**Hand-over note: self-driving floor scrubber, after the visit to the hire firm**

The customer hires cleaning machines out to airports, malls and warehouses. Its clients can't find night staff, so it wants a scrubber-dryer that drives itself and that anyone can also take by the handle and drive. We expect 400 a year.

What they need:

- It cleans 2,500 m²/h before turns and runs at least 2 hours on a charge. It carries at least 100 litres of clean water and picks the dirty water up in the same pass, in bends too.
- It takes the 330 mm (13 inch) pads that they stock, changed by hand, and the 36 V chargers in their depots.
- It fits the goods lifts: 1.7 m long, 1.25 m wide, 1.45 m high and 650 kg with full water. It also has to pass 850 mm doorways; anything wider must come off by hand.
- It climbs short ramps of 1 in 12 between halls.
- Nobody on hire is gentle. People lean on the handle (250 N downward) and drive into walls (2,000 N on the front). They also catch the squeegee on shelf legs, which puts 165 N m of twist on its mounting. None of this may take a machine out of hire.
- It works indoors on wet floors with detergent, among the public. IEC 63327 applies.

Money: the works cost should stay under €15,000. We build cleaning machines with our own plate shop. Tooling for the whole product is capped at €150,000, and two fitters assemble each machine, so nothing may need a production line.

## Design

## What the floor asks for

Gross mass is taken as 590 kg, with 120 kg allowed for water, and the working speed as 1.35 m/s, a brisk walk.

- **Ramp of 1 in 12:** 590 × 9.81 × 0.083 = 480 N, plus about 116 N of rolling drag (2%), makes 596 N.
- **Scrubbing on the level:** 116 N of rolling and about 150 N of squeegee drag make 266 N.
- **Suction:** 0.15 bar on every flat wall of the dirty-water tank.
- **Abuse:** 250 N on the handle, 2,000 N on the bumper, 165 N m on the squeegee's mounting.

## Layout, and what loses

| Choice | Taken | Alternative | Why it loses |
|---|---|---|---|
| Drive | one driven and steered front wheel | two driven rear wheels, front caster | needs two wheel drives, brakes and controllers; the cost aim decides |
| Scrubbing | two 330 pads | one 330 pad | 0.33 × 1.35 × 3,600 = 1,604 m²/h, too little |
| Water | two tanks, one on the other | one tank with a flexible wall | saves height that we don't need, and grit can cut the wall |
| Energy | six AGM batteries, 198 kg | lithium pack | lighter, but dearer, and the mass taken leaves room for the lead |
| Tanks | rotationally moulded | injection-moulded | tools for two tanks of this size would break the tooling cap |

The batteries reach from 196 mm behind the rear axle forward to the electronics. The clean-water tank straddles them, and the dirty-water tank lies on top.

## Two pads without a strip between them

Pads level with each other could at best touch, and would leave a streak. The left one stands 110 ahead. The centres are then 338 apart, so the rims clear by 8, while the paths overlap by 10. The path is 650 wide: 0.65 × 1.35 × 3,600 = 3,159 m²/h.

The deck presses down with up to 73 kg, so each pad carries 358 N. At a friction of 0.3 and a mean radius of 118 mm it needs 12.7 N m; each gearmotor gives 16 N m at 220 rpm. Three pot magnets sit in holes of the pad holder. They drive it by their sides and hold it with 3 × 40 N, so a push on its rim frees it.

Two parallel arms keep the deck level through 80 mm of lift. The 2,500 N actuator is weakest at the top, where it shortens only 0.30 mm per millimetre of lift. That still gives 757 N, against a deck of about 470 N (estimate).

## One wheel that drives and steers

| Axis | Needs | Has |
|---|---|---|
| Traction, scrubbing | 266 N × 0.125 m = 33 N m | 63 N m rated |
| Traction, ramp | 596 N × 0.125 m = 75 N m | 160 N m peak |
| Steering at a standstill | 0.7 × 2,900 N (half the weight) × 0.028 m (assumed mean radius of the contact) = 57 N m | 60 N m rated, 120 peak |

Steering reduces 40:1 in the gearhead and 4:1 in an 08B chain. The motor's plate slides 3 mm either way to tension the chain.

The fork hangs on a 35 mm spindle in two 6207 bearings, 65 mm between centres. Peak drive force is 160 / 0.125 = 1,280 N at the floor, 316 mm under the lower bearing. The upper bearing sees 1,280 × 316 / 65 = 6.2 kN and the lower one 7.5 kN. Steel posts meet at 93°, just past the controller's 90°.

At the rear, at most 2 kN per wheel acts 105 mm outside the axle's leg: 210 N m on a 35 mm bar is 50 MPa.

## Drying in bends, and surviving snags

The squeegee trails on an arm that swings 30° each way about a pin ahead of the rear axle, so it follows a bend. Its beam is 1,116 wide, with rollers at the tips. Two hand knobs hold it in slots that open to the rear, so a snag can pull it out and a doorway needs no tools. Ten smaller knobs hold the blades' straps, as bolts between the end ones would ask for a spanner at every change of blades.

At full swing the arm meets an 8 mm gusset 152 mm from the pin: 165 / 0.152 = 1,085 N.

A 500 N actuator lifts the squeegee by a cable that acts 108 mm from the arm's pivot. That gives 54 N m against about 40 N m of weight (estimate). The spring that presses the blades down comes on top, so the lift is to be tested.

## Tanks under suction

The dirty-water tank's floor spans the battery bay. Three steel channels hold it, up to 253 mm apart. The 8 mm wall between them sees (0.015 × 253² / 12) / (8² / 6) = 7.5 MPa. The tank's flat front wall, about 300 high, has no channel and sees more: 7.5 × (300 / 253)² = 10.5 MPa. HDPE creeps under such a load, the more so with warm water, so this wall's sag must be worked out before release, and ribs or a tie added if it is too much. The mouth is 400 × 380, so its lid carries about 2.5 kN inside its seal and has four ribs 26 deep. A float shuts the blower's inlet above the level switch.

The clean-water tank is fast at its nose and slides in slots at the rear, because water 30 K warmer lengthens it by about 6 mm.

## Materials and processes at 400 a year

| Pieces | Material | Process | What it asks of the shape |
|---|---|---|---|
| Tanks, head, lid, door, wheel covers | HDPE | rotational moulding, then drilling and routing | even walls (8 and 5), rounded edges, draft in the bay |
| Frame, deck, fork, arms | S235 | laser, brake, weld, powder coat | flat blanks; frame pan 6 thick |
| Spindle | C45 | turned | steps that fall toward the top |
| Steering hub, stop posts | S235 | turned, zinc-plated | seats reached from each end |
| Squeegee beam, straps | 304 | laser, rolled; beam welded | single curves |
| Blades, skirts | natural rubber | laser | flat strips |
| Rear wheels | 6061 hubs, rubber tyres | turned; tyre cured on | plain rim |
| Pad holders | PP | routed plate | flat disc |
| Side lenses | acrylic | injection moulding | even 3 mm wall |

Bolts into the mouldings go into brass inserts in blind welded bosses, which keep the tanks tight.

**Bought:** wheel drive, steering and brush gearmotors, actuators, blower, pump, batteries, lidars, cameras, computer, controllers, safety relay and the bumper's safety edge.

## Power, leads and stopping

Six 6 V, 225 Ah batteries make 36 V and 8.1 kWh. The leads to the wheel drive, deck and pump pass down through the frame pan. Leads to the head climb a tube through the upper tank, so they never meet the water. The wheel drive's lead is clipped to the fork, with a free bow for its turn.

Two stop buttons, the safety edge and the charging socket's pilot contact act on a two-channel relay. It opens the main contactor, which drops the brake, and it also takes the traction controller's torque off.

Nothing in that chain sees a person ahead, and from 1.35 m/s the machine runs on for ½ × 590 × 1.35² / 1,280 = 0.42 m on a dry floor even if the brake grips with the drive's full peak, against a safety edge 20 mm deep. Before release, the nose must make room for a safety-rated laser scanner that trips this relay early enough to stop the machine short of a person, even down a wet ramp. Three things are still to be worked out. The first is its height: the front lidar's slot, 350 mm up, looks over a person who lies on the floor. The second is its 24 V supply, which the machine lacks. The third is the length of its field, from stops measured in the wet: down a dry ramp the run is already 538 / (1,280 − 480) = 0.67 m. The model doesn't yet have this scanner or the room for it.

## Building and servicing it

1. Weld and coat the frame; fit steering, fork and chain.
2. Hang the squeegee arm, then the finished deck.
3. Lower the clean-water tank with its electronics plate; add rear wheels, front lidar and door.
4. Lower the dirty-water tank with its blower; add head, lid, switch box and handlebar.
5. Slide in the batteries from behind.

Deck, tanks and console are built up on the bench, which suits two fitters. The battery tray draws out 300 mm to a stop once the suction hose and the cover's four hand knobs are off. The electronics sit behind a locked front door.

## Check against the brief

- **Drives itself, or by the handle:** thumb controls on the handlebar meet the second; the first is to be tested.
- **2,500 m²/h:** met, 3,159.
- **2 hours:** to be tested. About 5.2 kWh usable over 1.9 kW gives 2.7 h.
- **100 litres:** met; the 100 litre mark stands 73 mm under the tank's main top. The upper tank's switch trips at about 114 litres against some 110 of solution (estimates), a thin margin: both volumes are to be measured, and the switch moved up toward the float's level if it trips first.
- **Pick-up in bends:** to be tested. The squeegee has no roll axis; on uneven floors the arm must twist and the blades bend.
- **330 pads, changed by hand:** met.
- **36 V chargers:** met on voltage; their plug must suit the socket and their charging curve AGM batteries, and the customer has yet to tell us both.
- **Size:** met, 1,544 × 1,116 × 1,291.
- **850 mm doorway:** met with the beam off, 759 over the skirts' spring posts.
- **650 kg:** not shown. The 590 is an assumed total, only 9% under the limit; the parts must be added up, and the first machine weighed with full water.
- **Ramp:** torque met for short climbs; the grip of a single driven wheel is to be tested wet.
- **Handle, 250 N:** 250 × 0.29 m over bolts 154 mm apart puts 235 N on each upper bolt. The inserts are to be tested.
- **Bumper, 2,000 N:** 25 MPa in the two struts under the pan. Welds are to be tested.
- **Squeegee, 165 N m:** to be tested, with the force at which the beam lets go.
- **Wet floors with detergent, IEC 63327:** the first is to be tested; the standard is missed until the machine stops for people before it touches them.
- **€15,000 and €150,000:** not costed; parts, labour and moulds must be priced before release. The single wheel drive, lead batteries and moulded tanks serve them; the laser scanner works against the first, the two lens tools against the second.

Another weak spot: the steering has no brake. When the relay cuts the power, the front wheel can turn off its course while the machine runs on, so the steering motor must get a holding brake.

design.py (build123d, millimetres) builds the pieces and their assembly, and ends with product, the parts list, where each made piece names the folder of its shop programs. Its other words: bodies: what moves as one, the first standing still; joins: how the copies of a body hold; joints: a tree, each at 0 in the pose drawn; stops: copies that meet at the end of a range; loops: pins that close a linkage; couples: gears, screws, belts and cables; rolls: how it runs on the floor; springs: their two ends; cables: drawn only; order: each copy with the way it comes from, and how far; show: about six seconds of the product at work; along: threaded on before the wire is fixed; carries: the load of its use; yearly: how many are made in a year; spec: the ratings, loads, sizes and flows of such a product; drives: what moves each axis. Part 1 of 6:

FILE: design.py
"""Autonomous floor scrubber: x forward from the rear axle, y to its left, z up from the floor."""

import functools
import math
from bisect import bisect

from build123d import *


UP, DOWN, AHEAD, BACK, LEFT, RIGHT = (0, 0, 1), (0, 0, -1), (1, 0, 0), (-1, 0, 0), (0, 1, 0), (0, -1, 0)
SIDES = (-1, 1)  # right, left
ON_TOP = (Align.CENTER, Align.CENTER, Align.MIN)

# ---------------------------------------------------------------- standard parts
CLEAR = {3: 3.4, 4: 4.5, 5: 5.5, 6: 6.6, 8: 9, 10: 11}
PITCH = {3: 0.5, 4: 0.7, 5: 0.8, 6: 1, 8: 1.25, 10: 1.5, 16: 1.5}
HEX_HEAD = {5: (8, 3.5), 6: (10, 4), 8: (13, 5.3), 10: (16, 6.4)}  # across flats, height
CAP_HEAD = {3: (5.5, 2.5), 4: (7, 3), 5: (8.5, 4), 6: (10, 5), 8: (13, 6), 10: (16, 8)}  # diameter, key
BUTTON_HEAD = {3: (5.7, 1.65, 2), 4: (7.6, 2.2, 2.5), 5: (9.5, 2.75, 3), 6: (10.5, 3.3, 4), 8: (14, 4.4, 5)}  # diameter, height, key
WASHER = {6: (6.4, 12, 1.6), 8: (8.4, 16, 1.6)}
NUT = {5: (8, 4.7), 8: (13, 6.8), 10: (16, 8.4)}  # across flats, height
CLINCH = {4: (5.4, 7.9, 2), 5: (6.4, 8.7, 2), 6: (8.7, 11, 4)}  # self-clinching nuts: hole, diameter, height
TAPPING_HEAD = (4.8, 2.1, 1.5)
GRIP_FIT = 0.04  # inserts, bushes and plugs stand 0.2 to 0.5 over their holes at their knurls and ribs, and are drawn at the roots of these
STRETCH = 1.025  # of rubber that grips
INSERT = {5: (7, 8), 6: (9, 12), 8: (12, 15)}  # diameter, length
BOSS = {5: (12, 11), 6: (15, 15), 8: (19, 19), 16: (28, 16)}  # spin-welded plugs: diameter, length. Each holds an insert over its whole length, shut off from the water; the largest is a threaded port
PILOT_D, PILOT_DEPTH = 1.9, 5.6  # for 2.5 tapping screws; blind, so that the tank stays tight

# ---------------------------------------------------------------- solution tank and door
TANK_WALL, COVER_WALL = 8, 5
EDGE_R = 13  # keeps the tanks' wall even round each corner
BODY_HALF, BODY_REAR, TAPER_X = 310, -200, 640
SILL_Z, NOSE_Z, SLOT_Z, SEAM_Z, BROW_Z = 344, 142, 350, 803, 860
# The nose by height: z, half width, x of the tip, fullness (2 is an ellipse)
NOSE = [(100, BODY_HALF, 1110, 2.95), (325, BODY_HALF, 1104, 2.95),  # the foot has draft
        (440, BODY_HALF, 1074, 2.45), (650, BODY_HALF, 1046, 2.3),
        (770, BODY_HALF, 1024, 2.2), (860, BODY_HALF, 992, 2.2), (950, BODY_HALF, 942, 2.2)]
DOOR_LEAN, JAMB_X, HINGE_GAP = 9, 957, 8
STEER_X, BAY_HALF = 850, 195
BAY_WAIST_Z, BAY_DRAFT = 470, 1.5  # the bay is narrowest where the mould's two cores meet
FLUTE_X, FLUTE, DUCT, DUCT_X = (15, 250, 440), (10, 30, 20), (19, 31, 42), 250  # upright ribs of the bay's walls: half widths at floor and mouth, depth; the deep one takes the exhaust
BULKHEAD_X, BULKHEAD_Z = (622, 690), (440, 785)
NOTCH_HALF, NOTCH_Z = 66, 316
STEP_X, EAR_Z = -52, (846, 934)
SEAM_BENDS = [(665, 400), (845, 80)]  # x and radius where the seam between the tanks rises
ARCH = [(619, SILL_Z, 480), (866, NOSE_Z, 80)]
GROOVE_R, GROOVE_DEPTH = 10, 2.2  # routed, and so shallow that the wall is less stressed under them than at its foot
UPPER_GROOVE = [(-225, 668), (300, 668), (390, 669), (460, 669), (540, 658), (650, 626), (755, 580), (845, 520), (915, 466), (965, 424)]
LOWER_GROOVE = [(-225, 502), (200, 502), (290, 501), (370, 493), (455, 477), (540, 448), (650, 401), (750, 348), (840, 304), (930, 292)]
REAR_GROOVE_X, REAR_GROOVE_DEPTH = -172, 1.8  # the upright one, which joins the two beside the sight hose
GAUGE_X, GAUGE_Z, TICK = -135, (462, 537, 632, 730), (20, 5, 1.5)  # about 40, 60, 80 and 100 litres
BAND_Z, BAND_T, BAND_STATIONS, BAND_SCREW_Z, BAND_SPACER = (274, 320), 4, (61, 51, 41, 29, 16), 311, 3
LENS_X, LENS_WIDTH, LENS_T, LENS_GAP, TAPE = (374, 918), 38, 3, 0.2, (8, 1.5)
BAND_GAP = BAND_SPACER + 0.25  # room for its light
LENS_SCREWS = [(405, 14), (560, -14), (720, 14), (860, -14)]  # x, and how far above the groove
DOOR_Z, DOOR_BROW_R, LIP_Z = (418, 849), 18, 446
LIP = [(880, 268), (930, 268, 40), (1012, 220, 40), (1066, 154, 120), (1088, 50, 200)]
DOOR_HINGE_Y, DOOR_HINGE_Z, DOOR_HINGE_LENGTH, CATCH_AT = -253, 614, 310, (222, 640)
HINGE_R, HINGE_PIN_D, LEAF_T, LEAF_WIDTH, LEAF_HOLE_X, HINGE_OPEN = HINGE_GAP / 2, 4, 2, 38, 30, 100
LOCK_AT, LOCK_X, LOCK_BRACKET, LOCK_CAM, LOCK_SLOT = (120, 392), 992, (44, 3, 24), (30, 10, 3), (38, 17)  # the door's key lock; its bracket: width, thickness, reach to its screws
FILLER_AT, FILLER_D = (-125, 252), 50
OUTLET_AT, OUTLET_D, OUTLET_DROP, OUTLET_REACH, OUTLET_HEADINGS = (973, 238), 16, 20, 70, (-135, 180)
PORT_THREAD = BOSS[OUTLET_D][1]
SIGHT_D, SIGHT_TOP, SIGHT_REACH = 18, (-120, 824), 42
SIGHT_CLIPS = [(-176, 715, 0), (-182, 535, 0), (11, 355, 90), (365, 356, 90), (668, 300, 50)]  # x, z, heading of the tab

# ---------------------------------------------------------------- recovery tank, lid, head, pods
TOP_HALF, WAIST_HALF, TOP_X = 298, 280, (18, 624)
WAIST_Z, LEDGE_Z, EAVE_Z, TOP_Z, TOP_FLAT = 956, 1012, 1203, 1246, 236
SHOULDER_Z, SEAT_Z, LID_X = 934, 1214, (58, 556)
SHOULDER = [(780, 308, 1018, 2.8), (WAIST_Z, WAIST_HALF, 872, 2.8)]
TANK_REAR = STEP_X + 5
MOUTH_X, MOUTH, MOUTH_R, SEAL, SEAL_GROOVE, SEAL_LIP = 307, (400, 380), 50, (8, 22), 3, 0.8
LID_HALF, LID_FLAT, LID_CROWN = 273, 196, [(LID_X[0], 1273), (240, 1290), (LID_X[1], 1252)]
LID_RIB_X, LID_RIB = (190, 270, 350, 430), (36, 384, 26)  # they carry the suction across the mouth: width, length, depth
LID_HINGE_Y, LID_HINGE_LENGTH = -282, 460
HEAD_R, HEAD_X, HEAD_Z, HEAD_SLOPE, CHIN_Z, CAMERA_Z = 12, TOP_X[1], SHOULDER_Z + 1, 20, 1006, 1052
COLLAR = [(SHOULDER_Z, 276, 878, 2.8), (LEDGE_Z, 276, 878, 2.8)]
HEAD_BEVEL = [(630, TOP_HALF, EAVE_Z), (630, TOP_FLAT, TOP_Z), (872, TOP_HALF, 1135)]
FACETS = [(0, 20, 921, 0), (21, 24, 904, 132), (58, 27, 832, 283)]  # heading, overhang, and a point at the cameras' height
WINDOW, PEEP_D, CAMERA, CAMERA_SCREWS, LATCH_DROP = (20, 74), 16, (25, 84, 24), (54, 36), 110
CAMERA_FOOT, CAMERA_LENSES = [(0, s * 18) for s in SIDES], [(-25, 8), (-8, 11), (12, 6), (25, 8)]  # a stereo camera's two imagers, its projector and its colour lens: place, diameter
HATCH_D, HATCH_Y, HATCH_Z = 114, (-140, 140, 0), 1085  # a hand hole behind each camera
HEAD_SCREWS = [(s * 240, z) for s in SIDES for z in (1135, 1190)]  # above the highest water
CONDUIT_X, CONDUIT_D, CONDUIT_Z = 770, 40, (820, 950)
POD_Y, POD_Z, POD_X, POD_LEAN = (200, 324), (148, 182, 329), (-224, 212), 64
POD_BOLTS = [(-110, 285), (125, 285), (55, 240)]

# ---------------------------------------------------------------- frame
FRAME_T, FRAME_R, PAN_HALF, PAN_DEPTH, PAN_X, PAN_NOSE_R = 6, 8, 193, 76, (-195, 860), 170
PAN_Z, SHELF_Z = SILL_Z + FRAME_T, SILL_Z - FRAME_T
SHELF_X, SHELF_HALF = (-195, 205), 290
TANK_BOLTS = [(x, s * 255) for x in (-150, 160) for s in SIDES]
TANK_SLOT, SLIDE_WASHER = (24, 12), (25, 10.5, 1.6)  # the tank is fast at its nose and slides here: water 30 K warmer lengthens it by 6
NOSE_BOLTS = [(x, s * y) for x, y in ((1005, 180), (1070, 60)) for s in SIDES]
LEG_T, DOUBLER_T, DOUBLER_X, DOUBLER_HALF = 8, 8, (744, 965), 171
DOUBLER_Z = PAN_Z + DOUBLER_T
STRUT_Y, STRUT_X = 168, (775, 925)
CABLE_HOLES, CABLE_HOLE_D = [(716, -120), (716, -58)], 44
BEARER, BEARER_Z = (40, 3), 202
LUG_T, LUG_HEIGHT, JACK_LUG_HEIGHT, LUG_GAP = 5, 40, 26, 26
BUMPER, SAFETY_EDGE, BUMPER_TUBE, BUMPER_Z, BUMPER_PLATE_T = [(1034, 290), (1150, 152)], 20, (30, 2), NOSE_Z - FRAME_T, 4

# ---------------------------------------------------------------- wheels and steering
WHEEL_D, WHEEL_WIDTH, WHEEL_Y, RIM_D = 178, 50, 280, 156
AXLE_D, AXLE_Z = 35, WHEEL_D / 2
WHEEL_BEARING = (25, 32, 47, 12)  # 6005: bore, inner ring, outside, width
WHEEL_CAP_T, AXLE_THREAD, POST_THREAD, BEAM_THREAD = 4, 22, 18, 20
WHEEL_SPACER = (30, 26, WHEEL_WIDTH - WHEEL_CAP_T - 2 * WHEEL_BEARING[3])
AXLE_END = WHEEL_Y + WHEEL_WIDTH - WHEEL_CAP_T - 1
DRIVE_D, DRIVE_WIDTH, DRUM_D, MOTOR_D = 250, 80, 164, 120
DRIVE_Z, FORK_HALF, CHEEK_T, CROWN_Z, CROWN_T = DRIVE_D / 2, 50, 10, 270, 12
STEER_BEARING = (35, 46, 72, 17)  # 6207
HUB_Z, HUB_D, HUB_FLANGE, HUB_PCD = (308, 390), 90, (136, 16), 112
SPINDLE_FLANGE, SPINDLE_PCD, DISC_T, DISC_BORE, CAP_T, CAP_PCD = (96, 14), 72, 6, 50, 8, 22
SPINDLE_SPACER, MAGNET_SEAT = (42, 36, HUB_Z[1] - HUB_Z[0] - 2 * STEER_BEARING[3]), (6.05, 3)
DISC_Z = CROWN_Z + SPINDLE_FLANGE[1]
CHAIN_PITCH, ROLLER_D, CHAIN_WIDTH, TOOTH_T, TEETH = 12.7, 8.5, (7.75, 17), 7.2, (12, 48)  # ISO 606 08B-1; widths between the plates and over the pins
CHAIN_SPAN, CHAIN_HEADING, CHAIN_SET = 146.5, 119, 3  # for 56 links; the motor's plate slides 3 either way to tension them
STEER_MOTOR_AT = (STEER_X + CHAIN_SPAN * math.cos(math.radians(CHAIN_HEADING)), CHAIN_SPAN * math.sin(math.radians(CHAIN_HEADING)))
STEER_MOTOR_HOLES, STEER_PILOT_D, MOTOR_PLATE_T, MOTOR_PLATE_BOLTS = 66, 50, 8, [(842, 112), (872, 146), (762, 66)]
STEER_MOTOR_Z = DOUBLER_Z + MOTOR_PLATE_T
GUARD, GUARD_T, GUARD_DROP, GUARD_HOLE_D = [(739, -112), (960, -112), (960, 75), (840, 165), (739, 165)], 2, 70, 204
GUARD_POSTS = [(757, -94), (935, -70), (838, 146)]
STEER_RANGE, STOP_R, STOP_POST, STOP_ANGLE = 90, 79, (16, 34), 105  # the posts meet at 93 degrees, just past the controller's range
ENCODER_Z, ENCODER_FOOT_X, IMU_AT = 430, (928, 948), (915, -110)

# ---------------------------------------------------------------- scrub deck
PAD_D, PAD_T, HOLDER_T, COUPLING_T, COUPLING_PCD, LOCK_D = 330, 20, 15, 8, 76, 36
BRUSHES = [(330, -160), (440, 160)]  # the left one stands ahead, so that their paths overlap by 10
SLEEVE, PAD_GRIP, PAD_PINCH = (10, 7, 16, 1.5), (208, 316, 1.5), 5  # SLEEVE: diameter, length, and those of its flange
HOLDER_Z = PAD_T + HOLDER_T
BRUSH_HUB_Z, BRUSH_HUB, BRUSH_SHAFT_D, BRUSH_PCD, NOZZLE_R = HOLDER_Z + COUPLING_T, (108, 12, 42), 20, 124, 86
HEAD_ROOM, BOLT_WELL_D, FEED_HOLE_D = 22, 18, 24  # round the coupling's bolts in the hub and in the holder, and for the solution
PAD_MAGNET, STRIKER_D, STRIKER_HEAD_D = (20, 10), 21, 27  # three magnets drive and carry each holder, which comes off to a push on its rim
DECK_T, DECK_Z, DECK_X, DECK_HALF, DECK_LIFT = 5, 96, (155, 630), 342, 80
GEARBOX_D, GEARBOX_H, BRUSH_MOTOR_D, BRUSH_MOTOR_H = 132, 72, 128, 76
TOWER_X, ANCHOR_X, TOWER_HALF, TOWER_PINS = 430, 650, 84, (69, 139)
ARM_T, ARM_HALF, ARM_DROP, PIN_D, PIN_PLAY = 5, 76.5, 30, 12, 0.3
ARM_RISE = SILL_Z - TOWER_PINS[1] - DECK_Z - TOWER_PINS[0]
ARM_LENGTH = math.hypot(ANCHOR_X - TOWER_X, ARM_RISE)
JACK_TOP, JACK_FOOT = (158, SHELF_Z - JACK_LUG_HEIGHT), (368, DECK_Z + JACK_LUG_HEIGHT)
JACK_LENGTH = math.dist(JACK_TOP, JACK_FOOT)
JACK_STROKE = round(JACK_LENGTH - math.dist(JACK_TOP, (JACK_FOOT[0], JACK_FOOT[1] + DECK_LIFT)))
JACK_SINK = 8  # on past the floor: it presses the pads with up to 73 kg, and follows 10 of their wear
BAR_T, BLOCK, BLOCK_X, BLOCK_SCREWS = 6, (36, 24, 72), (258, 594), [(x, z) for x in (-11, 11) for z in (46, 63)]
LINK_T, LINK_REACH, SKIRT_PIVOTS, CRANK_TOP, SPRING_POST = 5, (-45, -22), [(296, 128), (442, 128)], (-10, 54), (350, 182)
SKIRT_FLOAT, SLOT_R, SPRING_Y = 20, 28, 363
SKIRT_Y = DECK_HALF + BAR_T + 6
SKIRT_X, SKIRT_TURN, SKIRT_R, SKIRT_TAIL = (190, 624), 42, 100, 80
SKIRT_HOLDER_T, SKIRT_T, STRAP_T, SKIRT_H, STRAP_Z, SKIRT_SCREW_X = 5, 5, 2, 92, (34, 82), (313, 500)

# ---------------------------------------------------------------- squeegee
SWING_X, SWING_RANGE, SWING_PIN_D, SWING_PIN_SEAT, SWING_STOP = 110, 30, 20, 24, (8, 56)
YOKE_X, YOKE_WIDTH, YOKE_Z = (54, 132), 60, (124, 169)
TRAIL_PIVOT, TRAIL_T, TRAIL_HALF, TRAIL_Z, TRAIL_END, TRAIL_LIFT = (74, 143), 4, 35.5, 112, -236, 11
TRAIL_SPRING_X, EYE_X, EYE_HEIGHT, EYE_THREAD = 26, -170, 18, 20
PULLEY_AT, PULLEY_R, LIFT_CABLE_D = (90, SHELF_Z - LUG_HEIGHT), 20, 2  # the cable leaves it by the swing's axis, so that a turn doesn't lift the blades
PULLEY_RIM_R, PULLEY_FLARE, KEEPER_D, KEEPER_ANGLE = 33, 35, 4, 30  # the flanks flare more than the cable swings, and a pin shuts the groove
WINCH_STROKE, WINCH_SINK = 26, 5  # up, and on past the floor, so that the blades can bend and wear
WINCH_X, WINCH_ROD_X, WINCH_SCREWS = (-165, -10), 34, [(x, s * 30) for x in (-150, -25) for s in SIDES]
BEAM_Z, BEAM_T, BEAM_HALF, WALL_T, WALL_Z, BLADE_SCREW_Z = 68, 4, 558, 5, 22, 43
# Each wall of the beam: x of its front face, radius, half angle, blade thickness, angles of its screws
FRONT_WALL, REAR_WALL = (-247, 1330, 23.8, 5, (0, 11.5, 22.3)), (-290, 1040, 31, 5, (0, 15, 29.6))
ROLLER_AT, ROLLER, ROLLER_RECESS, IDLER_BORE = (-112, 522), (70, 16), (46, 4.5), 10.2
STUB_X, STUB_HEIGHT, SUCTION_D, POST_AT, CASTER_AT, CASTER_D = -270, 84, 38, (-260, 160), (-356, 90), 75
CASTER_LIFT, CASTER_BRACKET = 4, (-280, 50, 5)  # the blades bend by that much before the casters bear; x, width and thickness of their brackets
CARRIER_HALF, FOOT_AT, FOOT = 271, (-231, 252), (36, 30)

# ---------------------------------------------------------------- batteries, water and air
BATTERY, BATTERY_X, BATTERY_Y = (260, 178, 247), (-66, 196, 458), 90  # BCI group GC2
RAIL, RAIL_Y, RAIL_SCREW_X, RAIL_SINK, RAIL_SINK_D = (780, 30, 8), 120, (-150, 200, 550), 1, 13.2
TRAY_T, TRAY_Z, TRAY_FRONT, TRAY_HALF, TRAY_SIDE, TRAY_END = 2, PAN_Z + RAIL[2], 594, 183, 60, 272
BATTERY_TOP, PLUG_Z = TRAY_Z + TRAY_T + BATTERY[2], 388
HOLD_DOWN, HOLD_DOWN_THREAD = (30, 25), 21
TRAY_BOLT_AT, TRAY_TRAVEL, TRAY_STOP = (-170, 60), 300, (30, 40, 6)  # the pack stops with its weight 85 inside the rails' ends; the bolt is taken out only for a battery cart
COVER_T, COVER_HALF, COVER_Z = 3, 246, (348, 655)
COVER_KNOBS = [(s * 230, z) for s in SIDES for z in (400, 620)]
PANEL_SCREWS = [(s * 230, z) for s in SIDES for z in (680, 775)]
TIE_X, TIE_Y, TIE_REACH, TIE = (85, 312, 565), (-150, 0, 150), 34, (40, 25, 3)  # channels under the recovery tank, which hold its floor flat against the suction: width, depth, thickness
BLOWER_X, BLOWER_Z, BLOWER_PCD, PIPE_X, PIPE_D, PIPE_Z = 420, 722, 100, 500, 50, (772, 1160)
BLOWER_SCREWS = [(x, s * 72) for x in (352, 400) for s in SIDES]
HORN_X, HORN_RISE, HORN_LENGTH, EXHAUST_Z = 368, 30, 90, (300, 440)  # the blower's outlet, and the stub that takes its wet air out under the frame
FLOAT_D, FLOAT_SEAT_D, FLOAT_REACH, FLOAT_RISE, FLOAT_HEAD = 60, 44, 80, 30, 30  # the ball shuts the seat with the water at 1126
CUFF_D, CUFF_Z = 44, 22.7  # the drain hose's end, and its height over the panel
INLET_X, INLET_AT, DRAIN_AT, DRAIN_Z = -22, (205, 1150), (10, 60), 745
DRAIN_CAP_AT, DRAIN_CLIP_REACH = (256, 1190), 32  # the hose's end hangs above the highest water
CHARGE_AT, CHARGE_BODY = (-135, 705), (60, 30)
PUMP_AT, FILTER_AT, VALVE_AT, PORT_Z = (590, 140), (692, 140), (590, -140), 312
POST_H, PACK_FUSE, NOZZLE_TOP, TAIL = 20, (22, 18), 26, 14  # battery posts, the fuse on one of them, and hose tails
HIGH_SWITCH_AT, LOW_SWITCH_AT = (40, 1100), (835, 215)

# ---------------------------------------------------------------- controls
BOX_HALF, BOX_Z, BOX_T, BOX_SPACER = 192, (806, 1024), 1.5, 110
BOX_X = (TANK_REAR - BOX_T - BOX_SPACER, TANK_REAR)
BOX_POSTS = [(s * 170, z) for s in SIDES for z in (832, 905)]
SWITCHES, PANEL_HOLE_D, PANEL_KEY_D = {"Key switch": (-120, 980), "Sounder": (120, 980)}, 22.5, 3.2  # IEC 60947-5-1 mounting holes, and the stop buttons' keyway in them
PANEL_KEY = Pos(PANEL_HOLE_D / 2, 0)
BOX_STOP_AT, HEAD_STOP_AT = (-120, 165), (700, 1120)  # stop buttons: on top of the box beside the screen, and on the head's left cheek
REAR_CAMERA_Z, BOX_WAY, BOX_WAY_D = 885, (-100, -70), 32
SCREEN, SCREEN_T, SCREEN_FOOT, SCREEN_TILT = (272, 204, 40), 1.5, (-232, 1088), 23
SCREEN_SCREWS = [(s * 90, v) for s in SIDES for v in (-50, 62)]
SCREEN_WAY, SCREEN_WAY_D = (-190, 0), 22
STAND_T, STAND_X, STAND_Z, BOOM_HALF, BOOM_DEPTH = 3, (-298, -151), 1082, 98, 50
CONSOLE_BOLTS = [(s * y, z) for s in SIDES for y, z in ((118, 1046), (76, 1200))]
BAR_AT, BAR_D, BAR_HALF, GRIP, CLAMP_Y, CLAMP_SCREW_X, CLAMP_DROP = (-272, 1058), 22, 263, (32, 105), 114, 17, 20
THUMB_Y, THUMB, THUMB_DROP = 146, (52, 30), 38  # the controls beside the grips: diameter, width
LIDARS = [(1064, 0, 323), (-262, 250, SHELF_Z)]  # the rear one hangs under the frame
LIDAR_SCREW_X, SHIELD_X, SHIELD_HALF, SHIELD_WAY = (985, 1005), 968, 160, (-60, 388)
LANE_Y, CABLE_CLIP_D, CABLE_CLIP_REACH = 96, 14, 15  # the cables' lanes under the pan
PLATE_T, PLATE_HALF, PLATE_Z = 6, 180, (425, 795)
PLATE_X = BULKHEAD_X[1] + PLATE_T
UNIT_FOOT = 5  # of the bought units; their screws end 1 short of the plate's far face
PLATE_BOLTS = [(s * 166, z) for s in SIDES for z in (470, 750)]
# On the electronics plate: y, z, width, height, depth
UNITS = {"Traction controller": (-90, 512, 120, 155, 50), "Cleaning controller": (38, 512, 120, 155, 50), "Steering controller": (141, 538, 70, 100, 34),
         "Contactor": (-150, 634, 56, 72, 62), "Drive breaker": (-105, 634, 28, 72, 44), "Main fuse": (-71, 634, 34, 72, 32), "Control breaker": (-39, 634, 24, 72, 44),
         "Converter": (14, 634, 76, 72, 40), "Fuse block": (73, 634, 36, 72, 32), "Router": (136, 634, 84, 72, 28),
         "Computer": (-62, 734, 176, 112, 66), "Safety relay": (165, 708, 26, 64, 60)}
BOARD, BOARD_AT, BOARD_HOLES, BOARD_LIFT = (110, 90, 1.6), (94, 734), (100, 80), 10
BOARD_HEADERS = {"Supply": (-36, -36), "Contactor": (-22, -36), "Stop": (-8, -36), "Sounder": (6, -36), "Computer": (20, -36), "Drives": (36, -36),
                 "Right light": (-32, 36), "Left light": (-16, 36), "Nose light": (0, 36), "Full": (16, 36), "Empty": (32, 36)}


# ================================================================ sketching aids
def polar(r, degrees):
    return r * math.cos(math.radians(degrees)), r * math.sin(math.radians(degrees))


def circle_of(diameter, count, start=0, centre=(0, 0)):
    return [(centre[0] + u, centre[1] + v) for u, v in (polar(diameter / 2, start + 360 * k / count) for k in range(count))]


def corners_of(width, height, centre=(0, 0)):
    return [(centre[0] + s * width / 2, centre[1] + t * height / 2) for s in SIDES for t in SIDES]


def at(x, y, z, way=UP, x_dir=None):
    """A place whose own z points that way."""
    return Plane((x, y, z), x_dir=x_dir or (LEFT if abs(Vector(way).normalized().X) > 0.99999 else (Vector(AHEAD) - Vector(way).normalized() * Vector(way).normalized().X)), z_dir=way).location


def spots(points, level, way=UP):
    """Places on a face that looks along an axis; the points are its other two coordinates."""
    k = [abs(v) for v in way].index(1)
    return [at(*p[:k], level, *p[k:], way) for p in points]


def moved(places, by):
    """The same places, further out along their own z."""
    return [p * Pos(0, 0, by) for p in places]


def within(outer, inner):
    return [a * b for a in outer for b in inner]


def both(half, index=0):
    """Half an outline and its mirror image; index names the coordinate that changes sign."""
    return [*half, *(tuple(-v if k == index else v for k, v in enumerate(c)) for c in reversed(half))]


def outline(corners, inset=0.0):
    """A face through corners (u, v) or (u, v, radius); inset moves every side inward."""
    rows = [(Vector(c[0], c[1]), c[2] if len(c) > 2 else 0) for c in corners]
    if sum(a[0].cross(b[0]).Z for a, b in zip(rows, rows[1:] + rows[:1])) < 0:
        rows.reverse()
    turns = []
    for (before, _), (p, r), (after, _) in zip(rows[-1:] + rows[:-1], rows, rows[1:] + rows[:1]):
        a, b = (p - before).normalized(), (after - p).normalized()
        turn = math.atan2(a.cross(b).Z, a.dot(b))
        p += (Vector(-a.Y, a.X) + Vector(-b.Y, b.X)) * (inset / (1 + a.dot(b)))
        r = max(r - inset * math.copysign(1, turn), 0) if r else 0
        run = r * math.tan(abs(turn) / 2)
        turns.append((p - a * run, a, p + b * run))
    edges = []
    for (start, way, end), (following, _, _) in zip(turns, turns[1:] + turns[:1]):
        if (end - start).length > 1e-6:
            edges.append(Edge.make_tangent_arc(start, way, end))
        if (following - end).length > 1e-6:
            edges.append(Edge.make_line(end, following))
    return Face(Wire(edges))


def oblong(u0, u1, v0, v1, r=0):
    return [(u0, v0, r), (u1, v0, r), (u1, v1, r), (u0, v1, r)]


def folded(path, t, r=0):
    """The corners of a bent strip: one face runs along the path, the other lies t to its left; r is the inside radius."""
    points, near, far = [Vector(p[0], p[1]) for p in path], [], []
    for k, p in enumerate(points):
        a = (p - points[k - 1] if k else points[1] - p).normalized()
        b = (points[k + 1] - p).normalized() if k + 1 < len(points) else a
        q = p + (Vector(-a.Y, a.X) + Vector(-b.Y, b.X)) * (t / (1 + a.dot(b)))
        inside, toward = path[k][2] if len(path[k]) > 2 else r, a.cross(b).Z * t
        near.append((p.X, p.Y, (inside + abs(t) * (toward > 0)) * (abs(toward) > 1e-9)))
        far.append((q.X, q.Y, (inside + abs(t) * (toward < 0)) * (abs(toward) > 1e-9)))
    return near + far[::-1]


def across(corners, inset=0.0, y0=-500, y1=500):
    """A side outline (x, z) drawn out from y0 to y1."""
    return Solid.extrude(Plane.XZ.offset(-y0) * outline(corners, inset), (0, y1 - y0, 0))


def along(corners, inset, x0, x1):
    """A cross outline (y, z) drawn out from x0 to x1."""
    return Solid.extrude(Plane.YZ.offset(x0) * outline(corners, inset), (x1 - x0, 0, 0))


def upright(corners, inset, z0, z1):
    """A plan outline (x, y) drawn out from z0 to z1."""
    return Solid.extrude(Plane.XY.offset(z0) * outline(corners, inset), (0, 0, z1 - z0))


def flange(a, b, t, r, leg, way=1):
    """A square bend up (or down) at the edge a to b of a plate on z = 0 that lies left of it. leg: its height over the plate's far face, or its corners (along the edge, height)."""
    a, b = Vector(*a), Vector(*b)
    edge, up = (b - a).normalized(), Vector(0, 0, way)
    out, foot = Vector(edge.Y, -edge.X), a + Vector(0, 0, t * (way < 0))
    place = lambda corners, u, v: Plane(foot + out * r * (u is edge), x_dir=u, z_dir=u.cross(v)) * outline(corners)
    bend = place([(0, 0), (r + t, 0, r + t), (r + t, r + t), (r, r + t), (r, t, r), (0, t)], out, up)
    shape = [(0, r + t), ((b - a).length, r + t), *(leg if isinstance(leg, list) else [((b - a).length, leg), (0, leg)])]
    return [Solid.extrude(bend, b - a), Solid.extrude(place(shape, edge, up), out * t)]


def turned(profile):
    """A solid of revolution about z from its half section (radius, z)."""
    return Solid.revolve(Plane.XZ * outline(profile), 360, Axis.Z)


def rod(d, start, end):
    start, end = Vector(start), Vector(end)
    return Solid.make_cylinder(d / 2, (end - start).length, Plane(start, z_dir=end - start))


def ring(outer, inner, z0, z1):
    return turned(oblong(inner / 2, outer / 2, z0, z1))


def hexagon(flats, z0, z1):
    return upright(circle_of(flats / math.cos(math.pi / 6), 6), 0, z0, z1)


def drill(places, d, depth, lead=0.5):
    """Plain holes, from each place down its own z."""
    add([p * rod(d, (0, 0, lead), (0, 0, -depth)) for p in places], mode=Mode.SUBTRACT)


def drill_blind(places, d, depth, lead=0.5):
    """Holes that end in the drill's point."""
    add([p * turned([(0, lead), (d / 2, lead), (d / 2, -depth), (0, -depth - 0.3 * d)]) for p in places], mode=Mode.SUBTRACT)


def tap_blind(places, d, depth):
    """Blind threads, drilled three pitches deeper."""
    drill_blind(places, d - PITCH[d], depth + 3 * PITCH[d])
    drill(places, d, depth)


def slots(places, length, width, depth):
    """Round-ended slots that lie along each place's own x."""
    add([p * upright(oblong(-length / 2, length / 2, -width / 2, width / 2, width / 2), 0, -depth, 0.5) for p in places], mode=Mode.SUBTRACT)


def sharp_edges(solid):
    """The edges at which two faces meet with a crease."""
    faces = {}
    for face in solid.faces():
        for edge in face.edges():
            faces.setdefault(edge, []).append(face)
    return [e for e, f in faces.items() if len(f) == 2 and f[0].normal_at(e @ 0.5).dot(f[1].normal_at(e @ 0.5)) < 0.97]


def eased(rows, where):
    """The row at a place between the given rows, on curves that never overshoot them."""
    rates = [[(v - u) / (b[0] - a[0]) for u, v in zip(a, b)] for a, b in zip(rows, rows[1:])]
    slopes = [rates[0], *([2 * p * q / (p + q) if p * q > 0 else 0 for p, q in zip(a, b)] for a, b in zip(rates, rates[1:])), rates[-1]]
    k = min(max(bisect([r[0] for r in rows], where) - 1, 0), len(rows) - 2)
    h = rows[k + 1][0] - rows[k][0]
    t = (where - rows[k][0]) / h
    return [(1 + 2 * t) * (1 - t) ** 2 * a + t * (1 - t) ** 2 * h * p + t * t * (3 - 2 * t) * b + t * t * (t - 1) * h * q
            for a, b, p, q in zip(rows[k], rows[k + 1], slopes[k], slopes[k + 1])][1:]


# ================================================================ the sculpted skin
def nose_point(rows, degrees, z):
    """The skin at height z, from 0 degrees at the tip to 90 where the straight side begins."""
    half, tip, n = eased(rows, z)
    c, s = polar(1, degrees)
    r = (abs(c) ** n + abs(s) ** n) ** (-1 / n)
    return Vector(TAPER_X + (tip - TAPER_X) * r * c, half * r * s, z)


def nose_normal(rows, degrees, z):
    around = nose_point(rows, degrees + 0.01, z) - nose_point(rows, degrees - 0.01, z)
    return around.cross(nose_point(rows, degrees, z + 0.5) - nose_point(rows, degrees, z - 0.5)).normalized()


def side_point(x, z, side=1):
    """The lower body's side at x and z, and its normal there."""
    if x <= TAPER_X:
        return Vector(x, side * BODY_HALF, z), Vector(0, side, 0)
    half, tip, n = eased(NOSE, z)
    u = (x - TAPER_X) / (tip - TAPER_X)
    degrees = side * math.degrees(math.atan2((1 - u ** n) ** (1 / n), u))
    return nose_point(NOSE, degrees, z), nose_normal(NOSE, degrees, z)


def on_side(x, z, side):
    point, normal = side_point(x, z, side)
    return at(*point, normal)


def nose_section(rows, z, wall, rear):
    points = []
    for degrees in range(-90, 91, 10):
        normal = nose_normal(rows, degrees, z)
        flat = Vector(normal.X, normal.Y)
        points.append(nose_point(rows, degrees, z) - flat * (wall / flat.dot(flat)))
    step = (eased(rows, z)[1] - TAPER_X) * math.radians(10)
    curve = Edge.make_spline(points, [Vector(step, 0), Vector(-step, 0)], parameters=list(range(len(points))), scale=False)
    corners = [points[-1], Vector(rear, points[-1].Y, z), Vector(rear, points[0].Y, z), points[0]]
    return Wire([curve, *(Edge.make_line(a, b) for a, b in zip(corners, corners[1:]))])


@functools.cache
def skin(wall=0.0):
    """The flowing outside of the lower body and the door, or what lies a wall's thickness inside it."""
    return Solid.make_loft([nose_section(NOSE, z, wall, BODY_REAR - 50) for z in range(NOSE[0][0], NOSE[-1][0] + 1, 25)])


def jamb_x(z):
    """The leaning face of the lower body on which the door shuts."""
    return JAMB_X - (z - SLOT_Z) * math.tan(math.radians(DOOR_LEAN))


def groove_lines(side):
    """The centre lines of a side's two long grooves. The upper one carries the side light; the lower one fades out behind the nose band."""
    lines = []
    for rows, last_depth in ((UPPER_GROOVE, GROOVE_DEPTH), (LOWER_GROOVE, -0.5)):
        stations = range(rows[0][0], rows[-1][0] + 1, 35)
        skin_at = [side_point(x, eased(rows, x)[0], side) for x in stations]
        depths = [GROOVE_DEPTH] * (len(stations) - 1) + [last_depth]
        lines.append(Edge.make_spline([p + n * (GROOVE_R - depth) for (p, n), depth in zip(skin_at, depths)]))
    return lines


def rear_groove(side):
    """The ends of its centre line."""
    return [Vector(REAR_GROOVE_X, side * (BODY_HALF + GROOVE_R - REAR_GROOVE_DEPTH), rows[0][1]) for rows in (LOWER_GROOVE, UPPER_GROOVE)]


def seam(gap=0):
    (x0, r0), (x1, r1) = SEAM_BENDS
    return [(x0 - 3 * gap, SEAM_Z, r0), (x1, BROW_Z + gap, r1)]


def bay_half(z):
    return BAY_HALF + abs(z - BAY_WAIST_Z) * math.tan(math.radians(BAY_DRAFT))


def on_bay_wall(x, z, side):
    return at(x, side * bay_half(z), z, (0, -side, math.copysign(math.tan(math.radians(BAY_DRAFT)), z - BAY_WAIST_Z)))


def bay_plan():
    """Battery bay, electronics bay and wheel well, at the waist."""
    walls = []
    for side in SIDES:
        wall = [(BODY_REAR - 80, BAY_HALF, 0)]
        for x in FLUTE_X:
            floor, mouth, depth = DUCT if (x, side) == (DUCT_X, 1) else FLUTE
            wall += [(x - mouth, BAY_HALF, 25), (x - floor, BAY_HALF + depth, 20), (x + floor, BAY_HALF + depth, 20), (x + mouth, BAY_HALF, 25)]
        walls.append([(x, side * y, r) for x, y, r in (*wall, (STEER_X + BAY_HALF, BAY_HALF, BAY_HALF))])
    return walls[0] + walls[1][::-1]


@functools.cache
def solution_tank_form(wall=0.0):
    """The outside of the lower tank, or the room in it."""
    side = [(BODY_REAR, SILL_Z, 22), *ARCH, (1200, NOSE_Z), (1200, SLOT_Z), (JAMB_X, SLOT_Z, 10), (jamb_x(BROW_Z), BROW_Z, 15), *seam()[::-1],
            (STEP_X, SEAM_Z, 3), (STEP_X, EAR_Z[1], 16), (BODY_REAR, EAR_Z[0], 16)]
    (x0, x1), (z0, z1) = BULKHEAD_X, BULKHEAD_Z
    with BuildPart() as bay:
        add(Solid.make_loft([Plane.XY.offset(z) * outline(bay_plan(), BAY_HALF - bay_half(z) - wall).outer_wire() for z in (100, BAY_WAIST_Z, 950)], ruled=True))
        add(across(oblong(x0, x1, z0, z1, 20), wall), mode=Mode.SUBTRACT)
        fillet(bay.edges().filter_by(lambda e: z0 - 1 < e.center().Z < z1 + 1 and x0 - 1 < e.center().X < x1 + 1 and abs(e.center().Y) > 1), 8 + wall)
    with BuildPart() as form:
        add(skin(wall))
        add(across(side, wall), mode=Mode.INTERSECT)
        add(bay.part, mode=Mode.SUBTRACT)
        add(along(both([(NOTCH_HALF, NOTCH_Z, 10), (NOTCH_HALF, SLOT_Z + 40)]), -wall, STEER_X + 130, 1200), mode=Mode.SUBTRACT)
        fillet(sharp_edges(form.part), EDGE_R - wall)
    return form.part


@functools.cache
def recovery_tank_room():
    (z0, half0, *_), (x0, x1) = SHOULDER[0], TOP_X
    cross = both([(half0, z0), (WAIST_HALF, WAIST_Z, 80), (WAIST_HALF, LEDGE_Z - 22, 6), (TOP_HALF, LEDGE_Z, 16), (TOP_HALF, EAVE_Z, 16), (TOP_FLAT, TOP_Z, 16)])
    side = [(TANK_REAR, SEAM_Z, 16), *seam(2), (1100, BROW_Z + 2), (1100, SHOULDER_Z), (x1, SHOULDER_Z, 3), (x1, TOP_Z + 30), (LID_X[1] + 4, TOP_Z + 30),
            (LID_X[1] + 4, SEAT_Z, 3), (LID_X[0] - 4, SEAT_Z, 3), (LID_X[0] - 4, TOP_Z + 30), (x0, TOP_Z + 30), (x0, WAIST_Z, 25), (TANK_REAR, EAR_Z[1] - 10, 16)]
    waist = SHOULDER_Z + 10
    with BuildPart() as room:
        add(Solid.make_loft([nose_section(SHOULDER, z0 + (waist - z0) * k / 4, TANK_WALL, TANK_REAR - 20) for k in range(5)]))
        add(along(cross, TANK_WALL, TANK_REAR - 20, x1 + 10).split(Plane.XY.offset(waist)))
        add(across(side, TANK_WALL), mode=Mode.INTERSECT)
        fillet(sharp_edges(room.part), EDGE_R - TANK_WALL)
    return room.part


def recovery_tank_form():
    """The outside of the upper tank: an even wall round its room."""
    with BuildPart() as form:
        add(recovery_tank_room())
        offset(amount=TANK_WALL)
    return form.part


@functools.cache
def door_form(wall=0.0):
    (z0, z1), (ahead, rise) = DOOR_Z, polar(1, DOOR_LEAN)
    back = HINGE_GAP / ahead
    side = across([(jamb_x(z0) + back, z0), (1200, z0), (jamb_x(z1) + back + 300 * ahead, z1 + 300 * rise), (jamb_x(z1) + back, z1)], wall)
    lip = lambda z, inset: Plane.XY.offset(z) * outline(both(LIP, 1), inset).outer_wire()
    ledge = LIP_Z - wall * math.tan(math.radians(20))
    with BuildPart() as form:
        add(skin(wall))
        add(side, mode=Mode.INTERSECT)
        fillet(form.faces().sort_by(Axis.Z)[-1].edges().sort_by(SortBy.LENGTH)[-1], DOOR_BROW_R - wall)
        add(Solid.make_loft([lip(z0 - 5, wall), lip(ledge, wall), lip(ledge + 36, wall + 36 * math.tan(math.radians(40)))], ruled=True) & side)
        if not wall:
            fillet([e for e in sharp_edges(form.part) if e.center().Z < z0 + 1 or abs(e.center().X - jamb_x(e.center().Z) - back) < 1], 4)
    return form.part


def facet_plane(heading, overhang, x, y, z=CAMERA_Z):
    """A facet of the head, its normal outward and down."""
    (c, s), (flat, drop) = polar(1, heading), polar(1, overhang)
    return Plane((x, y, z), x_dir=(-s, c, 0), z_dir=(c * flat, s * flat, -drop))


@functools.cache
def head_form(wall=0.0):
    planes = [Plane((HEAD_X, 0, TOP_Z), z_dir=(polar(1, HEAD_SLOPE)[1], 0, polar(1, HEAD_SLOPE)[0]))]
    for side in SIDES:
        a, b, c = (Vector(x, side * y, z) for x, y, z in HEAD_BEVEL)
        planes += [facet_plane(side * 90, 0, 0, side * TOP_HALF), facet_plane(side * 90, 42, 0, side * TOP_HALF, CHIN_Z), Plane(a, z_dir=(b - a).cross(c - a) * side)]
        planes += [facet_plane(side * h, o, x, side * y) for h, o, x, y in FACETS if h or side > 0]
    with BuildPart() as form:
        add(upright(oblong(HEAD_X - 60, 1000, -350, 350), 0, HEAD_Z + HEAD_R + 3, 1350))
        for plane in planes:
            split(bisect_by=plane.offset(-HEAD_R), keep=Keep.BOTTOM)
        offset(amount=HEAD_R - wall, kind=Kind.ARC)
        add(Solid.extrude(Face(nose_section(COLLAR, HEAD_Z + wall, wall, HEAD_X - 40)), (0, 0, CAMERA_Z - HEAD_Z)))
        split(bisect_by=Plane.YZ.offset(HEAD_X + wall))
        if not wall:
            fillet([e for e in sharp_edges(form.part) if e.center().X < HEAD_X + 1 or e.center().Z < HEAD_Z + 1], 4)
    return form.part


def lid_rib(wall):
    (wide, long, deep), lean = LID_RIB, math.tan(math.radians(8))
    plan = oblong(-wide / 2, wide / 2, -long / 2, long / 2, 14)
    with BuildPart(mode=Mode.PRIVATE) as rib:
        add(Solid.make_loft([Plane.XY.offset(z) * outline(plan, z * lean - wall).outer_wire() for z in (-5, deep + wall)], ruled=True))
        fillet(rib.faces().sort_by(Axis.Z)[-1].edges(), 4 + wall)
    return rib.part


@functools.cache
def lid_form(wall=0.0):
    z0, (x0, x1) = SEAT_Z + HINGE_GAP, LID_X
    with BuildPart() as form:
        with BuildSketch(Plane.XZ):
            with BuildLine():
                ThreePointArc(*LID_CROWN)
                Polyline(LID_CROWN[-1], (x1, z0), (x0, z0), LID_CROWN[0])
            make_face()
            if wall:
                offset(amount=-wall)
        extrude(amount=400, both=True)
        add(along(both([(LID_HALF, z0 - 20), (LID_HALF, z0 + 15, 14), (LID_FLAT, z0 + 95)]), wall, x0 - 10, x1 + 10), mode=Mode.INTERSECT)
        fillet(sharp_edges(form.part), 7 - wall)
        add([Pos(x, 0, z0) * lid_rib(wall) for x in LID_RIB_X], mode=Mode.SUBTRACT)
        fillet(sharp_edges(form.part), 7 - wall)
    return form.part


@functools.cache
def pod_form(wall=0.0):
    """The left corner block."""
    (x0, x1), (y0, y1), (low, front, top) = POD_X, POD_Y, POD_Z
    with BuildPart() as form:
        add(across([(x0, top), (x0 + POD_LEAN, low), (x1 - POD_LEAN, front), (x1, top)], wall))
        add(along([(y0, low - 20), (y1 - 16, low - 20), (y1, top + 20), (y0, top + 20)], wall, x0 - 10, x1 + 10), mode=Mode.INTERSECT)
        fillet(form.edges().filter_by(lambda e: e.center().Y > y1 - 30 and e.center().X > x1 - POD_LEAN), 55 - wall)
        fillet(sharp_edges(form.part), 14 - wall)
        add(rod(WHEEL_D + 2 * (17 + wall), (0, 0, AXLE_Z), (0, 400, AXLE_Z)), mode=Mode.SUBTRACT)
        if not wall:
            fillet(sharp_edges(form.part), COVER_WALL)
    return form.part


# ================================================================ where things fasten to the mouldings
def on_jamb(y, z, out=0.0):
    """A place on the door's jamb: its own x to the left, its own z out of the jamb."""
    ahead, rise = polar(1, DOOR_LEAN)
    return at(jamb_x(z), y, z, (ahead, 0, rise), LEFT) * Pos(0, 0, out)


def leaf_holes(length, moving):
    """The four screw places of a hinge leaf, on its inner face; the two leaves' screws miss each other."""
    way = 1 if moving else -1
    return [at(LEAF_HOLE_X, way * (HINGE_R - LEAF_T), length * k / 8 + way * 10, (0, -way, 0)) for k in (-3, -1, 1, 3)]


def band_station(degrees, out=0.0):
    """A point that far off the nose, at the height of the band's screws, and the level way out."""
    normal = nose_normal(NOSE, degrees, BAND_SCREW_Z)
    level = Vector(normal.X, normal.Y).normalized()
    return nose_point(NOSE, degrees, BAND_SCREW_Z) + level * out, level


def band_path():
    """The inner face of the nose band: flats at its stations, joined by arcs."""
    stations = [band_station(a, BAND_GAP) for a in (*BAND_STATIONS, 0, *(-a for a in reversed(BAND_STATIONS)))]
    path = []
    for (p, m), (q, n) in zip(stations, stations[1:]):
        way = Vector(m.Y, -m.X)
        corner = p + way * ((q - p).dot(n) / way.dot(n))
        run = min((corner - p).length, (corner - q).length) - 5
        path.append((corner.X, corner.Y, round(run / math.tan(math.radians(m.get_angle(n)) / 2))))
    (p, n) = stations[0]
    end = p + Vector(-n.Y, n.X) * 10
    return [(end.X, end.Y), *path, (end.X, -end.Y)]


LID_HINGE = Plane((sum(LID_X) / 2, LID_HINGE_Y, SEAT_Z + HINGE_R), x_dir=LEFT, z_dir=AHEAD).location
DOOR_HINGE = on_jamb(DOOR_HINGE_Y, DOOR_HINGE_Z, HINGE_R) * Rot(90, 0, 0)
LID_LEAVES = [within([LID_HINGE], leaf_holes(LID_HINGE_LENGTH, moving)) for moving in (False, True)]
DOOR_LEAVES = [within([DOOR_HINGE], leaf_holes(DOOR_HINGE_LENGTH, moving)) for moving in (False, True)]
CATCH, STRIKER = on_jamb(*CATCH_AT), on_jamb(*CATCH_AT, HINGE_GAP) * Rot(180, 0, 0)
TIES = [Pos(x, 0, SEAM_Z) for x in TIE_X]
TIE_WALL_HOLES, TIE_TANK_HOLES = [Pos(0, 0, -SEAM_Z) * on_bay_wall(0, SEAM_Z - TIE_REACH, s) for s in SIDES], spots([(0, y) for y in TIE_Y], 0, DOWN)
LOCK_SCREWS = [(LOCK_X + LOCK_BRACKET[2], LOCK_AT[0] + s * 11) for s in SIDES]
DRAIN_CAP = at(TOP_X[0], *DRAIN_CAP_AT, BACK, LEFT)
DRAIN_CLIP_HOLE, HEAD_STOP = DRAIN_CAP * Pos(-DRAIN_CLIP_REACH, 0), at(HEAD_STOP_AT[0], TOP_HALF, HEAD_STOP_AT[1], LEFT)
LENS_HOLES = {s: [on_side(x, eased(UPPER_GROOVE, x)[0] + dz / math.cos(math.atan(eased(UPPER_GROOVE, x + 1)[0] - eased(UPPER_GROOVE, x)[0])), s) for x, dz in LENS_SCREWS] for s in SIDES}
BAND_HOLES = [at(*point, way) for s in SIDES for point, way in (band_station(s * a) for a in BAND_STATIONS[::2])]
CLIP_REACH = 19
CLIPS = [at(*side_point(x + polar(CLIP_REACH, h)[0], z + polar(CLIP_REACH, h)[1], -1)[0], side_point(x + polar(CLIP_REACH, h)[0], z, -1)[1],
            (polar(1, h)[0], 0, polar(1, h)[1])) for x, z, h in SIGHT_CLIPS]
EAR_SLOPE = (EAR_Z[1] - EAR_Z[0]) / (STEP_X - BODY_REAR)
FILLER = at(*FILLER_AT, EAR_Z[0] + EAR_SLOPE * (FILLER_AT[0] - BODY_REAR), (-EAR_SLOPE, 0, 1))

OUTLETS = [at(OUTLET_AT[0], s * OUTLET_AT[1], NOSE_Z, DOWN, (*polar(1, heading), 0)) for s, heading in zip(SIDES, OUTLET_HEADINGS)]
SIGHT_ELBOW = at(SIGHT_TOP[0], -BODY_HALF, SIGHT_TOP[1], RIGHT, (-1, 0, -2))
LOW_SWITCH, HIGH_SWITCH = on_bay_wall(*LOW_SWITCH_AT, -1), at(TOP_X[1], *HIGH_SWITCH_AT, AHEAD)
CAMERAS = [facet_plane(s * h, o, x, s * y).location for s, (h, o, x, y) in ((-1, FACETS[1]), (1, FACETS[1]), (1, FACETS[0]))]
CAMERA_HOLES = within(CAMERAS, spots(corners_of(*CAMERA_SCREWS), 0))
LATCH = CAMERAS[2] * Pos(0, -LATCH_DROP)

# Bosses of each moulding, by thread
INSERTS = {
    "Solution tank": {8: spots(TANK_BOLTS, SILL_Z, DOWN) + spots(NOSE_BOLTS, NOSE_Z, DOWN) + spots(COVER_KNOBS, BODY_REAR, BACK),
                      6: spots(PLATE_BOLTS, BULKHEAD_X[1], AHEAD) + spots(PANEL_SCREWS, BODY_REAR, BACK) + within(TIES, TIE_WALL_HOLES),
                      5: moved(DOOR_LEAVES[0], -LEAF_T) + [CATCH], OUTLET_D: [*OUTLETS, SIGHT_ELBOW, LOW_SWITCH]},
    "Recovery tank": {8: spots(CONSOLE_BOLTS, TOP_X[0], BACK),
                      6: within(TIES, TIE_TANK_HOLES) + spots(BLOWER_SCREWS, SEAM_Z, DOWN) + spots(BOX_POSTS, TANK_REAR, BACK),
                      5: moved(LID_LEAVES[0], -LEAF_T) + [DRAIN_CLIP_HOLE], OUTLET_D: [HIGH_SWITCH]},
    "Head": {6: spots(HEAD_SCREWS, HEAD_X, BACK)},
    "Door": {5: moved(DOOR_LEAVES[1], -LEAF_T) + [STRIKER] + spots(LOCK_SCREWS, DOOR_Z[0], DOWN)},
    "Lid": {5: moved(LID_LEAVES[1], -LEAF_T)},
    "Left pod": {8: spots(POD_BOLTS, POD_Y[0], RIGHT)},
    "Right pod": {8: spots(POD_BOLTS, -POD_Y[0], LEFT)},
}
# Other holes through the walls: diameter, places, depth
PORTS = {
    "Solution tank": [(FILLER_D, [FILLER], 10)],
    "Recovery tank": [(PIPE_D, [at(PIPE_X, 0, SEAM_Z, DOWN)], 10), (SUCTION_D, [at(*DRAIN_AT, SEAM_Z, DOWN), at(TOP_X[0], *INLET_AT, BACK)], 10),
                      (CONDUIT_D, [at(CONDUIT_X, 0, SHOULDER_Z)], SHOULDER_Z - CONDUIT_Z[0]), (CLEAR[6], spots(HEAD_SCREWS, TOP_X[1], AHEAD), 10)],
    "Head": [(CONDUIT_D + 6, [at(CONDUIT_X, 0, HEAD_Z, DOWN)], 7), (CLEAR[4], CAMERA_HOLES, 7), (PEEP_D, CAMERAS[2:], 7), (PILOT_D, [LATCH], 7),
             (PANEL_KEY_D, [HEAD_STOP * PANEL_KEY], 7), (PANEL_HOLE_D, [HEAD_STOP], 7), (HATCH_D, spots([(y, HATCH_Z) for y in HATCH_Y], HEAD_X, BACK), 7)],
}
PILOTS = LENS_HOLES[-1] + LENS_HOLES[1] + BAND_HOLES + CLIPS


def hole_list(name):
    return [(BOSS[m][0], places, 10) for m, places in INSERTS[name].items()] + PORTS.get(name, [])


def drill_moulding(name):
    add([p * rod(d, (0, 0, 1), (0, 0, -depth)) for d, places, depth in hole_list(name) for p in places], mode=Mode.SUBTRACT)


# ================================================================ mouldings and lights
def make_solution_tank():
    with BuildPart() as part:
        add(solution_tank_form())
        for side in SIDES:
            for line in groove_lines(side):
                stations = [Plane(line @ (k / 60), x_dir=Vector(0, 0, side).cross(line % (k / 60)), z_dir=line % (k / 60)) for k in range(61)]
                add(Solid.make_loft([Wire.make_circle(GROOVE_R, plane) for plane in stations]), mode=Mode.SUBTRACT)
            add(rod(2 * GROOVE_R, *rear_groove(side)), mode=Mode.SUBTRACT)
        slots(spots([(GAUGE_X, z) for z in GAUGE_Z], -BODY_HALF, RIGHT), *TICK)
        add(solution_tank_form(TANK_WALL), mode=Mode.SUBTRACT)
        drill_moulding("Solution tank")
        drill_blind(PILOTS, PILOT_D, PILOT_DEPTH)
    return part.part


def mouth():
    return oblong(MOUTH_X - MOUTH[0] / 2, MOUTH_X + MOUTH[0] / 2, -MOUTH[1] / 2, MOUTH[1] / 2, MOUTH_R)


def make_recovery_tank():
    with BuildPart() as part:
        add(recovery_tank_form())
        add(recovery_tank_room(), mode=Mode.SUBTRACT)
        add(upright(mouth(), 0, SEAT_Z - 12, SEAT_Z + 1), mode=Mode.SUBTRACT)
        add(upright(mouth(), -SEAL[1], SEAT_Z - SEAL_GROOVE, SEAT_Z + 1) - upright(mouth(), -SEAL[0], 0, TOP_Z), mode=Mode.SUBTRACT)  # holds the lid's seal
        drill_moulding("Recovery tank")
    return part.part


def make_lid_seal():
    """A foot that is pressed into the groove, a bead that bears the suction, and a thin lip. The lip stands 3 higher when free, and 2 N of the lid's weight lay it over."""
    (inner, outer), top = SEAL, SEAL_GROOVE + HINGE_GAP + 0.2
    bead = inner + 5
    section = [(inner - 0.5, 0), (outer + 0.5, 0), (outer + 0.5, 4), (bead + 1, 4), (bead + 1, 6), (outer, top - SEAL_LIP), (outer + 4, top - SEAL_LIP), (outer + 4, top), (outer - 0.2, top),
               (bead, 6.4), (bead, top - 1.2), (inner - 0.5, top - 1.2)]
    with BuildPart() as part:
        with BuildSketch(Plane((MOUTH_X + MOUTH[0] / 2, 0, 0), x_dir=AHEAD, z_dir=RIGHT)):
            add(outline(section))
        sweep(path=outline(mouth()).outer_wire())
    return part.part


def make_door():
    with BuildPart() as part:
        add(door_form())
        add(door_form(COVER_WALL), mode=Mode.SUBTRACT)
        drill_moulding("Door")
    return part.part


def window():
    return oblong(-WINDOW[0] / 2, WINDOW[0] / 2, -WINDOW[1] / 2, WINDOW[1] / 2, WINDOW[0] / 2)


def make_head():
    with BuildPart() as part:
        add(head_form())
        add(head_form(COVER_WALL), mode=Mode.SUBTRACT)
        add([c * upright(window(), 0, -COVER_WALL - 2, 1) for c in CAMERAS[:2]], mode=Mode.SUBTRACT)
        drill_moulding("Head")
    return part.part
